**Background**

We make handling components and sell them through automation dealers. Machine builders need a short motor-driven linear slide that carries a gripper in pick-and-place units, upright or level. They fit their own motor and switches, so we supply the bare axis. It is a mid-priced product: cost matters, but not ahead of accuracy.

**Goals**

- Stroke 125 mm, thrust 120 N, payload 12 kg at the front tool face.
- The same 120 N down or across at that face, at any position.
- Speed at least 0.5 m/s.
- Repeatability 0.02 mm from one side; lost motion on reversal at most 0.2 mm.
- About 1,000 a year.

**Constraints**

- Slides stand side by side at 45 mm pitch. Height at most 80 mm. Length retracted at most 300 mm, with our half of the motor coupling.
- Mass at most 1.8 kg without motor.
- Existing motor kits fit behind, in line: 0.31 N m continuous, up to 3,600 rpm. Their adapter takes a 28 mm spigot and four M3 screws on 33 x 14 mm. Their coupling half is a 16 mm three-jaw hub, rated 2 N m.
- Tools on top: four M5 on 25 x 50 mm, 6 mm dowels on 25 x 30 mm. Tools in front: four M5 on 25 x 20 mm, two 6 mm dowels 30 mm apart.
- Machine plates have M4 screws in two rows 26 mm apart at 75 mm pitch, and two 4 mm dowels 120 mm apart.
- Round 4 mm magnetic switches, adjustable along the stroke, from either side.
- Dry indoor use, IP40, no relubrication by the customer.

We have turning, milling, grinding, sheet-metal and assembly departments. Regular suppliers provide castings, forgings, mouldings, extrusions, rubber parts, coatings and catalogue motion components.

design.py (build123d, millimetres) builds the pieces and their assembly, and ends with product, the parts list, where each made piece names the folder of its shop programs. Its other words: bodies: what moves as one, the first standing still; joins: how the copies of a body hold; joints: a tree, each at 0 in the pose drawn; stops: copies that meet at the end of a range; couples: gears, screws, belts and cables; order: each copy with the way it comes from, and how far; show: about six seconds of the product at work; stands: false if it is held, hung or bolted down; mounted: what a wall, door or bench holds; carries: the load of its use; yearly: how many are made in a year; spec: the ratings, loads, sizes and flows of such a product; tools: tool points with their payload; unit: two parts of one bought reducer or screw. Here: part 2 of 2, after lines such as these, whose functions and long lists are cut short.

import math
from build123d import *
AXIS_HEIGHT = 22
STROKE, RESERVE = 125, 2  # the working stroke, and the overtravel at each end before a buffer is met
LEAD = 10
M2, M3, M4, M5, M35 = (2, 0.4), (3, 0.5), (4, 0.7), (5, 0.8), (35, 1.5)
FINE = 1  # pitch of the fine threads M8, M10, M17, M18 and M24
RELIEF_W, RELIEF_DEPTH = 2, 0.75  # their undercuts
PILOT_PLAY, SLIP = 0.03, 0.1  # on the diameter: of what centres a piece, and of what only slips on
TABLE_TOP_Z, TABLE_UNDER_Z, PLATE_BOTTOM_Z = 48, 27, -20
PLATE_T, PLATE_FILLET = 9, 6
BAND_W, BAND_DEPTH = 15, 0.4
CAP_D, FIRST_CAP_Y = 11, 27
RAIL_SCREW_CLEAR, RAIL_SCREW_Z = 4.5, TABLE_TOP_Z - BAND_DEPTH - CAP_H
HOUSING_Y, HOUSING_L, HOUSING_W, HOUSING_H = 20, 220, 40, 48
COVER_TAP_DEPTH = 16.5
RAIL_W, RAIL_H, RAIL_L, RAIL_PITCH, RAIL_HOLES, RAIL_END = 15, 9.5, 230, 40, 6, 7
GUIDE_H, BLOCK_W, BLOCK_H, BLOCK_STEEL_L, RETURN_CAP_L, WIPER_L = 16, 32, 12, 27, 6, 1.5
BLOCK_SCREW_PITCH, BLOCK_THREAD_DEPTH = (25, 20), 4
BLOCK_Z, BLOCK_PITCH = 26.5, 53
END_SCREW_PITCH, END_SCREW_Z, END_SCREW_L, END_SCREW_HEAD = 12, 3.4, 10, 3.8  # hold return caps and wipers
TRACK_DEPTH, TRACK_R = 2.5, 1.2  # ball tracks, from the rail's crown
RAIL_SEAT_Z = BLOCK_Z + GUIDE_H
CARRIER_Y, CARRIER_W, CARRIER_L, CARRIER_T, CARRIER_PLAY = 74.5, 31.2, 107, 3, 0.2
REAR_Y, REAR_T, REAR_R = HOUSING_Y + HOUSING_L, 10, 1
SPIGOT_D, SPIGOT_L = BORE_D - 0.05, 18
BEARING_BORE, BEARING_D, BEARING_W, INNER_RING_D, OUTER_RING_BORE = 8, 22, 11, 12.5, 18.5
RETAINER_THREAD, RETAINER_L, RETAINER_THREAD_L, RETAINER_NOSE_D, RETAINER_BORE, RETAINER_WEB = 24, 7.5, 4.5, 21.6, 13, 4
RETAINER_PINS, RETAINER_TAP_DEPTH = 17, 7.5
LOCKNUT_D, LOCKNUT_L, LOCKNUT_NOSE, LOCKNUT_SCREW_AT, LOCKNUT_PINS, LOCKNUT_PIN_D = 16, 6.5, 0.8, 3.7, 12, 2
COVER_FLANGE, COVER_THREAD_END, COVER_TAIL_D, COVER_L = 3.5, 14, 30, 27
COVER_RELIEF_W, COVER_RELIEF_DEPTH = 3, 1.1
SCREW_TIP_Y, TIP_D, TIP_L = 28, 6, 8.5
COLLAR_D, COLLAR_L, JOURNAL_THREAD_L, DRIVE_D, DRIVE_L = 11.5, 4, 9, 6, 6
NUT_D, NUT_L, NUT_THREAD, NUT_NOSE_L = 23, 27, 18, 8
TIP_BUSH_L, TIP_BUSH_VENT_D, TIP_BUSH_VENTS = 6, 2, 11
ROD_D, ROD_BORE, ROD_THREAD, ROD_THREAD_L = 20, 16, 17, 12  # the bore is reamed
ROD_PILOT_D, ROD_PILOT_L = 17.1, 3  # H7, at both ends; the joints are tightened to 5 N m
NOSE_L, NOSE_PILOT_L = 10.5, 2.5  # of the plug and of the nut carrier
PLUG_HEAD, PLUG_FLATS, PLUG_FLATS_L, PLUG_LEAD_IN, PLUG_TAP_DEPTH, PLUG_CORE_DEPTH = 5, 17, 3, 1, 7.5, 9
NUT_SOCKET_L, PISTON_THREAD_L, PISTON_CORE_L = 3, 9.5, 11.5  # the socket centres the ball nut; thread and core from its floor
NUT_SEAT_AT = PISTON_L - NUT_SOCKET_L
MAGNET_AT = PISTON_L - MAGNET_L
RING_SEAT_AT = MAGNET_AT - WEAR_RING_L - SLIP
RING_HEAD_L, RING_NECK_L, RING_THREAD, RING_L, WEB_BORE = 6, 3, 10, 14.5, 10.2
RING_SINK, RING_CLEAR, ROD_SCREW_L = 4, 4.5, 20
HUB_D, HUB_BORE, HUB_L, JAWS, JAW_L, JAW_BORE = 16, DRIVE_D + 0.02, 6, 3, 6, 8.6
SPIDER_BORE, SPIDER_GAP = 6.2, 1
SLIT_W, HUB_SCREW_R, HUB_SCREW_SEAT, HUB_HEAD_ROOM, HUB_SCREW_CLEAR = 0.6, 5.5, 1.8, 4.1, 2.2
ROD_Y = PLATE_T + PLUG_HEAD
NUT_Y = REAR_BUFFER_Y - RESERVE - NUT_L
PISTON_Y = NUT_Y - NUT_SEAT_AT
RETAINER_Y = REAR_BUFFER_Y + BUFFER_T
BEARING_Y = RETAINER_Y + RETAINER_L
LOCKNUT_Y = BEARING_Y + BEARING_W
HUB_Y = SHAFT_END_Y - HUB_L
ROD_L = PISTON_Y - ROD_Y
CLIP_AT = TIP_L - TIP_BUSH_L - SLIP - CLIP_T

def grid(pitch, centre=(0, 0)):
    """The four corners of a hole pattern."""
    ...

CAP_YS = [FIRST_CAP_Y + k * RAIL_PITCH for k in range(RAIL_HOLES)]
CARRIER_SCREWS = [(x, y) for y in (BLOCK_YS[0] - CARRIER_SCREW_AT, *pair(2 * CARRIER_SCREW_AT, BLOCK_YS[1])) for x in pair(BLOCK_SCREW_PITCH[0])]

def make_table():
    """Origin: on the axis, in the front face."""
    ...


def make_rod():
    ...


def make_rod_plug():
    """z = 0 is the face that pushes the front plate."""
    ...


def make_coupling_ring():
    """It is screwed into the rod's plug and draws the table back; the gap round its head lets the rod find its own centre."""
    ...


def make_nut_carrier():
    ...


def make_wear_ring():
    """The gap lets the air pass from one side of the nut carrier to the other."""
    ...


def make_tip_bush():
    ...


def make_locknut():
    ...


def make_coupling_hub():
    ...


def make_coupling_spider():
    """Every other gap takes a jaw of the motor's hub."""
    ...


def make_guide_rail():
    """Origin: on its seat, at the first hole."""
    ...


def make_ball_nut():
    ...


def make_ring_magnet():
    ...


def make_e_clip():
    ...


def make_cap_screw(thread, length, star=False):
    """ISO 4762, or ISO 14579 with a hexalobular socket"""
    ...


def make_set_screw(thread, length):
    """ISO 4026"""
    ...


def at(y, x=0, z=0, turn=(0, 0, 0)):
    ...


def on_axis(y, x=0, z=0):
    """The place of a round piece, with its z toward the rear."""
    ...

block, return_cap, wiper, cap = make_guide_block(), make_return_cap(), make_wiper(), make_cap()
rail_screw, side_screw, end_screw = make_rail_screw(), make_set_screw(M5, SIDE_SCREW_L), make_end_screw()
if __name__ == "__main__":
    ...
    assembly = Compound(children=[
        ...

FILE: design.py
        on_axis(LOCKNUT_Y) * make_locknut(),  # Locknut-1
        at(LOCKNUT_Y + LOCKNUT_SCREW_AT, 0, -LOCKNUT_D / 2, (180, 0, 0)) * make_set_screw(M3, (LOCKNUT_D - BEARING_BORE) / 2),  # Locknut set screw-1
        on_axis(HUB_Y) * make_coupling_hub(),  # Coupling hub-1
        on_axis(HUB_Y + HUB_L + SPIDER_GAP) * make_coupling_spider(),  # Coupling spider-1
        at(HUB_Y + HUB_L / 2, HUB_SCREW_R, HUB_SCREW_SEAT) * make_cap_screw(M2, 6),  # Hub screw-1
        on_axis(SCREW_TIP_Y + TIP_L - TIP_BUSH_L - SLIP / 2) * make_tip_bush(),  # Tip bush-1
        on_axis(SCREW_TIP_Y + CLIP_AT) * make_e_clip(),  # Tip clip-1
        at(0) * make_table(),  # Table-1
        at(FIRST_CAP_Y, z=RAIL_SEAT_Z) * make_guide_rail(),  # Guide rail-1
        *[at(y, z=RAIL_SCREW_Z) * rail_screw for y in CAP_YS],  # Rail screw
        *[at(y, z=TABLE_TOP_Z - BAND_DEPTH) * cap for y in CAP_YS],  # Cap
        on_axis(BAND_DEPTH) * make_coupling_ring(),  # Coupling ring-1
        at(BAND_DEPTH + RING_SINK, turn=(90, 0, 0)) * make_cap_screw(M4, ROD_SCREW_L, star=True),  # Rod screw-1
        on_axis(PLATE_T) * make_rod_plug(),  # Rod plug-1
        on_axis(ROD_Y) * make_rod(),  # Rod-1
        on_axis(PISTON_Y) * make_nut_carrier(),  # Nut carrier-1
        on_axis(PISTON_Y + RING_SEAT_AT) * make_wear_ring(),  # Wear ring-1
        on_axis(PISTON_Y + MAGNET_AT) * make_ring_magnet(),  # Ring magnet-1
        on_axis(NUT_Y) * make_ball_nut(),  # Ball nut-1
    ])


def copies(name, count):
    return [f"{name}-{k + 1}" for k in range(count)]


def thread(male, d, pitch, start, end):
    return {"male": male, "d": d, "pitch": pitch, "from": start, "to": end}


def fine(male, d, start, end):
    """A fine thread about a round piece's axis."""
    return thread(male, d, FINE, [0, 0, start], [0, 0, end])


GUIDE = "miniature linear ball guide size 15, rail 230 long and tapped M4, two blocks"
BALL_SCREW = "rolled ball screw 10 x 10 with M18x1 nut, ends machined, collar shrunk on"
BEARING = "double-row angular contact ball bearing 30/8-2RS, 8 x 22 x 11"
SEAL = "steel-cased polyurethane rod wiper seal 20 x 28 x 5/7"
COUPLING = "backlash-free jaw coupling 16 x 20, 2 N m (as R+W EKL 2): clamp hub bored 6 H7, with its spider"
ANODISED = "silver anodised aluminium"
FROM_FRONT, FROM_REAR, FROM_ABOVE, FROM_BELOW = [0, -1, 0], [0, 1, 0], [0, 0, 1], [0, 0, -1]

# Electrics: none in the bare axis. The customer's motor, with its brake and encoder, comes with a kit of adapter and second
# hub that is screwed to the rear cap, and the ring magnet trips his 24 V switches in the upper grooves.
product = {
    "name": "Ball-screw mini slide 40 x 125",
    "yearly": 1000,
    "pieces": {
        "Housing": {"folder": "housing", "material": "aluminium 6063-T6", "finish": ANODISED,
                    "threads": [thread(False, *M35, [0, COVER_FLANGE, 0], [0, COVER_TAP_DEPTH, 0])]},
        "Table": {"folder": "table", "material": "aluminium 6061-T6", "finish": ANODISED},
        "Rear cap": {"folder": "rear_cap", "material": "aluminium 6061-T6", "finish": ANODISED,
                     "threads": [thread(False, RETAINER_THREAD, FINE, [0, RETAINER_Y - REAR_Y, 0], [0, RETAINER_TAP_DEPTH - SPIGOT_L, 0])]},
        "Guide carrier": {"folder": "guide_carrier", "material": "aluminium 6061-T6", "finish": ANODISED},
        "Front cover": {"folder": "front_cover", "material": "aluminium 6061-T6", "finish": ANODISED,
                        "threads": [thread(True, *M35, [0, 0, COVER_FLANGE + COVER_RELIEF_W], [0, 0, COVER_THREAD_END])]},
        "Cap": {"folder": "cap", "material": "acetal (POM)", "finish": "#3c3c3c plastic"},
        "Front buffer": {"folder": "front_buffer", "material": "rubber NBR", "finish": "black rubber"},
        "Rear buffer": {"folder": "rear_buffer", "material": "rubber NBR", "finish": "black rubber"},
        "Rod": {"folder": "rod", "material": "stainless steel 304", "finish": "stainless steel",
                "threads": [fine(False, ROD_THREAD, ROD_PILOT_L, ROD_THREAD_L), fine(False, ROD_THREAD, ROD_L - ROD_PILOT_L, ROD_L - ROD_THREAD_L)]},
        "Rod plug": {"folder": "rod_plug", "material": "stainless steel 303", "finish": "stainless steel",
                     "threads": [fine(True, ROD_THREAD, PLUG_HEAD + NOSE_PILOT_L + RELIEF_W, PLUG_HEAD + NOSE_L), fine(False, RING_THREAD, 0, PLUG_TAP_DEPTH)]},
        "Coupling ring": {"folder": "coupling_ring", "material": "stainless steel 303", "finish": "stainless steel",
                          "threads": [fine(True, RING_THREAD, RING_HEAD_L + RING_NECK_L, RING_L)]},
        "Nut carrier": {"folder": "nut_carrier", "material": "aluminium 6061-T6", "finish": "aluminium",
                        "threads": [fine(True, ROD_THREAD, -NOSE_L, -NOSE_PILOT_L - RELIEF_W), fine(False, NUT_THREAD, NUT_SEAT_AT, NUT_SEAT_AT - PISTON_THREAD_L)]},
        "Wear ring": {"folder": "wear_ring", "material": "acetal (POM)", "finish": "white plastic"},
        "Tip bush": {"folder": "tip_bush", "material": "acetal (POM)", "finish": "white plastic"},
        "Bearing retainer": {"folder": "bearing_retainer", "material": "free-cutting steel 11SMnPb30", "finish": "blackened steel",
                             "threads": [fine(True, RETAINER_THREAD, 0, RETAINER_THREAD_L)]},
        "Locknut": {"folder": "locknut", "material": "free-cutting steel 11SMnPb30", "finish": "blackened steel",
                    "threads": [fine(False, BEARING_BORE, 0, LOCKNUT_L)]},
        "Coupling hub": {"bought": COUPLING, "material": "aluminium 7075-T6", "finish": "aluminium", "grams": 3.3,
                         "threads": [thread(False, *M2, [HUB_SCREW_R, SLIT_W / 2, HUB_L / 2], [HUB_SCREW_R, HUB_SCREW_R, HUB_L / 2])]},
        "Coupling spider": {"bought": COUPLING, "material": "TPU", "finish": "#c8362a plastic", "grams": 0.7},
        "Guide rail": {"bought": GUIDE, "material": "bearing steel 100Cr6", "finish": "steel", "grams": 214,
                       "threads": [thread(False, *M4, [0, k * RAIL_PITCH, 0], [0, k * RAIL_PITCH, -RAIL_H]) for k in range(RAIL_HOLES)]},
        "Guide block": {"bought": GUIDE, "material": "bearing steel 100Cr6", "finish": "steel", "grams": 50,
                        "threads": [thread(False, *M3, [x, y, 0], [x, y, BLOCK_THREAD_DEPTH]) for x, y in grid(BLOCK_SCREW_PITCH)]
                        + [thread(False, *M2, [x, y, END_SCREW_Z], [x, y - math.copysign(BLOCK_THREAD_DEPTH, y), END_SCREW_Z]) for x, y in grid((END_SCREW_PITCH, BLOCK_STEEL_L))]},
        "Return cap": {"bought": GUIDE, "material": "acetal (POM)", "finish": "#1f8a4c plastic", "grams": 2},
        "Wiper": {"bought": GUIDE, "material": "rubber NBR", "finish": "#c8362a plastic", "grams": 0.5},
        "End screw": {"bought": GUIDE, "material": "stainless steel 304", "finish": "stainless steel", "grams": 0.25,
                      "threads": [thread(True, *M2, [0, 0, -WIPER_L], [0, 0, -END_SCREW_L])]},
        "Ball screw": {"bought": BALL_SCREW, "material": "bearing steel 100Cr6", "finish": "steel", "grams": 119,
                       "threads": [fine(True, BEARING_BORE, LOCKNUT_Y - SCREW_TIP_Y - 1, LOCKNUT_Y - SCREW_TIP_Y + JOURNAL_THREAD_L)]},
        "Ball nut": {"bought": BALL_SCREW, "material": "bearing steel 100Cr6", "finish": "steel", "grams": 68,
                     "threads": [fine(True, NUT_THREAD, -NUT_NOSE_L, 0)]},
        "Bearing outer ring": {"bought": BEARING, "material": "bearing steel 100Cr6", "finish": "steel", "grams": 14},
        "Bearing inner ring": {"bought": BEARING, "material": "bearing steel 100Cr6", "finish": "steel", "grams": 6},
        "Rod bush": {"bought": "acetal plain bearing bush 20 x 23 x 15, bore E10 after pressing into H7", "material": "acetal (POM)", "finish": "dark grey plastic", "grams": 2},
        "Rod seal": {"bought": SEAL, "material": "TPU", "finish": "black rubber", "grams": 1.3},
        "Rod seal case": {"bought": SEAL, "material": "steel DC01", "finish": "blackened steel", "grams": 2.3},
        "Ring magnet": {"bought": "bonded NdFeB ring magnet 32 x 26 x 5, axially magnetised", "material": "bonded neodymium", "finish": "#4a3f3a plastic", "grams": 8},
        "Vent filter": {"bought": "sintered bronze vent filter M5", "material": "sintered bronze", "finish": "brass", "grams": 2,
                        "threads": [thread(True, *M5, [0, 0, 0], [0, 0, -4])]},
        "Tip clip": {"bought": "DIN6799 5"},
        "Dowel pin": {"bought": "ISO2338 3x8"},
        "Rear cap screw": {"bought": "ISO4762 M3x12"},
        "Carrier screw": {"bought": "ISO4762 M3x8"},
        "Block screw": {"bought": "ISO4762 M3x6"},
        "Rail screw": {"bought": "ISO7380 M4x8"},
        "Rod screw": {"bought": "hexalobular socket cap screw M4 x 20, ISO 14579, 8.8", "material": "bolt steel 23MnB4", "finish": "zinc steel", "grams": 3,
                      "threads": [thread(True, *M4, [0, 0, 0], [0, 0, -ROD_SCREW_L])]},
        "Hub screw": {"bought": "ISO4762 M2x6"},
        "Side screw": {"bought": "ISO4026 M5x5", "finish": "stainless steel"},
        "Locknut set screw": {"bought": "ISO4026 M3x4"},  # with a brass tip, which spares the journal's thread
    },
    "bodies": {
        "frame": ["Housing-1"],
        "screw": ["Ball screw-1", "Bearing inner ring-1", "Locknut-1", "Locknut set screw-1", "Coupling hub-1", "Coupling spider-1", "Hub screw-1", "Tip bush-1", "Tip clip-1"],
        "table": ["Table-1", "Guide rail-1", *copies("Rail screw", RAIL_HOLES), *copies("Cap", RAIL_HOLES), "Coupling ring-1", "Rod screw-1",
                  "Rod plug-1", "Rod-1", "Nut carrier-1", "Wear ring-1", "Ring magnet-1", "Ball nut-1"],
    },
    "joins": [
        *[[name, "Table-1", "snap"] for name in copies("Cap", RAIL_HOLES)],
        ["Rod bush-1", "Front cover-1", "press"],
        ["Rod seal case-1", "Front cover-1", "press"],
        ["Front buffer-1", "Front cover-1", "glue"],
        ["Rear buffer-1", "Rear cap-1", "glue"],
        ["Ring magnet-1", "Nut carrier-1", "glue"],
        ["Dowel pin-1", "Housing-1", "press"],
        ["Coupling hub-1", "Ball screw-1", "clamp"],
        # These five are screwed, with a medium thread locker that a spanner undoes; the socket screws have it too
        ["Ball nut-1", "Nut carrier-1", "glue"],
        ["Nut carrier-1", "Rod-1", "glue"],
        ["Rod-1", "Rod plug-1", "glue"],
        ["Bearing retainer-1", "Rear cap-1", "glue"],
        ["Front cover-1", "Housing-1", "glue"],
    ],
    # A ball screw runs backward under load: upright, the brake of the customer's motor holds the table.
    "joints": [
        {"name": "stroke", "type": "slide", "on": "frame", "moves": "table", "at": [0, CARRIER_Y, AXIS_HEIGHT + BLOCK_Z + GUIDE_H - RAIL_H + TRACK_DEPTH], "axis": [0, -1, 0], "range": [-RESERVE, STROKE + RESERVE]},
        {"name": "screw", "type": "hinge", "on": "frame", "moves": "screw", "at": [0, BEARING_Y + BEARING_W / 2, AXIS_HEIGHT], "axis": [0, 1, 0]},
    ],
    "couples": [{"follows": "screw", "drive": "stroke", "ratio": 360 / LEAD, "between": ["Ball screw-1", "Ball nut-1"], "unit": True}],
    "stops": [  # for homing at 10 mm/s and for a stalled motor; the controller slows the table before them
        {"joint": "stroke", "at": -RESERVE, "between": ["Ball nut-1", "Rear buffer-1"]},
        {"joint": "stroke", "at": STROKE + RESERVE, "between": ["Nut carrier-1", "Front buffer-1"]},
    ],
    "tools": [{"on": "Table-1", "at": [0, 0, AXIS_HEIGHT], "payload_kg": 12}],
    "order": [
        {"group": "nut carrier", "steps": [
            {"put": ["Nut carrier-1"]},
            {"put": ["Wear ring-1"], "from": FROM_REAR, "travel": 20},
            {"put": ["Ring magnet-1"], "from": FROM_REAR, "travel": 15}]},
        {"group": "rear cap", "steps": [
            {"put": ["Rear cap-1"]},
            {"put": ["Bearing outer ring-1", "Bearing inner ring-1"], "from": FROM_FRONT, "travel": 30},
            {"put": ["Bearing retainer-1"], "from": FROM_FRONT, "travel": 20},
            {"put": ["Rear buffer-1"], "from": FROM_FRONT, "travel": 10},
            {"put": ["Vent filter-1"], "from": FROM_ABOVE, "travel": 15}]},
        {"group": "drive", "steps": [
            {"put": ["Ball screw-1", "Ball nut-1"]},
            {"put": ["@nut carrier"], "from": FROM_FRONT, "travel": 180},
            {"put": ["Tip bush-1"], "from": FROM_FRONT, "travel": 20},
            {"put": ["Tip clip-1"], "from": FROM_ABOVE, "travel": 20},
            {"put": ["Rod-1"], "from": FROM_FRONT, "travel": 160},
            {"put": ["Rod plug-1"], "from": FROM_FRONT, "travel": 20},
            {"put": ["@rear cap"], "from": FROM_REAR, "travel": 50},
            {"put": ["Locknut-1"], "from": FROM_REAR, "travel": 25},
            {"put": ["Locknut set screw-1"], "from": FROM_BELOW, "travel": 25},
            {"put": ["Coupling hub-1", "Coupling spider-1"], "from": FROM_REAR, "travel": 15},
            {"put": ["Hub screw-1"], "from": FROM_ABOVE, "travel": 35}]},
        {"group": "front cover", "steps": [
            {"put": ["Front cover-1"]},
            {"put": ["Rod bush-1"], "from": FROM_REAR, "travel": 25},
            {"put": ["Rod seal case-1", "Rod seal-1"], "from": FROM_FRONT, "travel": 15},
            {"put": ["Front buffer-1"], "from": FROM_REAR, "travel": 10}]},
        {"group": "guide", "steps": [
            {"put": ["Guide rail-1", *copies("Guide block", 2), *copies("Return cap", 4), *copies("Wiper", 4), *copies("End screw", 8)]},
            {"put": ["Guide carrier-1"], "from": FROM_BELOW, "travel": 20},
            {"put": copies("Block screw", 8), "from": FROM_BELOW, "travel": 20}]},
        {"put": ["Housing-1"]},
        {"put": ["Dowel pin-1"], "from": FROM_REAR, "travel": 15},
        {"put": ["@drive"], "from": FROM_REAR, "travel": 240},
        {"put": copies("Rear cap screw", 4), "from": FROM_REAR, "travel": 30},
        {"put": ["@front cover"], "from": FROM_FRONT, "travel": 45},
        {"put": ["@guide"], "from": FROM_ABOVE, "travel": 30},
        {"put": copies("Carrier screw", len(CARRIER_SCREWS)), "from": FROM_ABOVE, "travel": 30},
        {"put": ["Table-1"], "from": FROM_ABOVE, "travel": 70},
        {"put": copies("Rail screw", RAIL_HOLES), "from": FROM_ABOVE, "travel": 25},
        {"put": ["Coupling ring-1"], "from": FROM_FRONT, "travel": 20},
        {"put": ["Rod screw-1"], "from": FROM_FRONT, "travel": 30},
        {"put": copies("Side screw", 2), "from": [-1, 0, 0], "travel": 15},
        {"put": copies("Cap", RAIL_HOLES), "from": FROM_ABOVE, "travel": 10},
    ],
    "show": [
        {"move": {"stroke": STROKE}, "seconds": 2},
        {"move": {"stroke": 40}, "seconds": 1.3},
        {"move": {"stroke": 90}, "seconds": 1},
        {"move": {"stroke": 0}, "seconds": 1.7},
    ],
    "stands": False,
    "mounted": ["Housing-1"],  # by the threads and dowel holes in its feet, or by clamps in its lower grooves
    "carries": [{"on": ["Table-1"], "newtons": 120}],
    "spec": {
        "size": [HOUSING_W, HUB_Y + HUB_L + SPIDER_GAP + JAW_L, AXIS_HEIGHT + TABLE_TOP_Z],
        "grams": 1590,
        "ip": 40,
        "work": [{"drive": "screw", "by": "motor", "out": "stroke", "travel": STROKE, "newtons": 120, "rated": 310}],  # N mm of the customer's 100 W motor
        # Thrust, and the same force down and across where the front plate stands at full stroke: 24 N m on the guide in pitch
        # and in yaw (9 N m retracted). Level and fully out, the plate then sinks about 0.3, which the rod coupling takes up.
        "loads": [{"on": "Table-1", "newtons": 120, "way": way, "at": [0, y, AXIS_HEIGHT]} for way, y in (([0, 1, 0], 0), ([0, 0, -1], -STROKE), ([1, 0, 0], -STROKE))],
    },
}
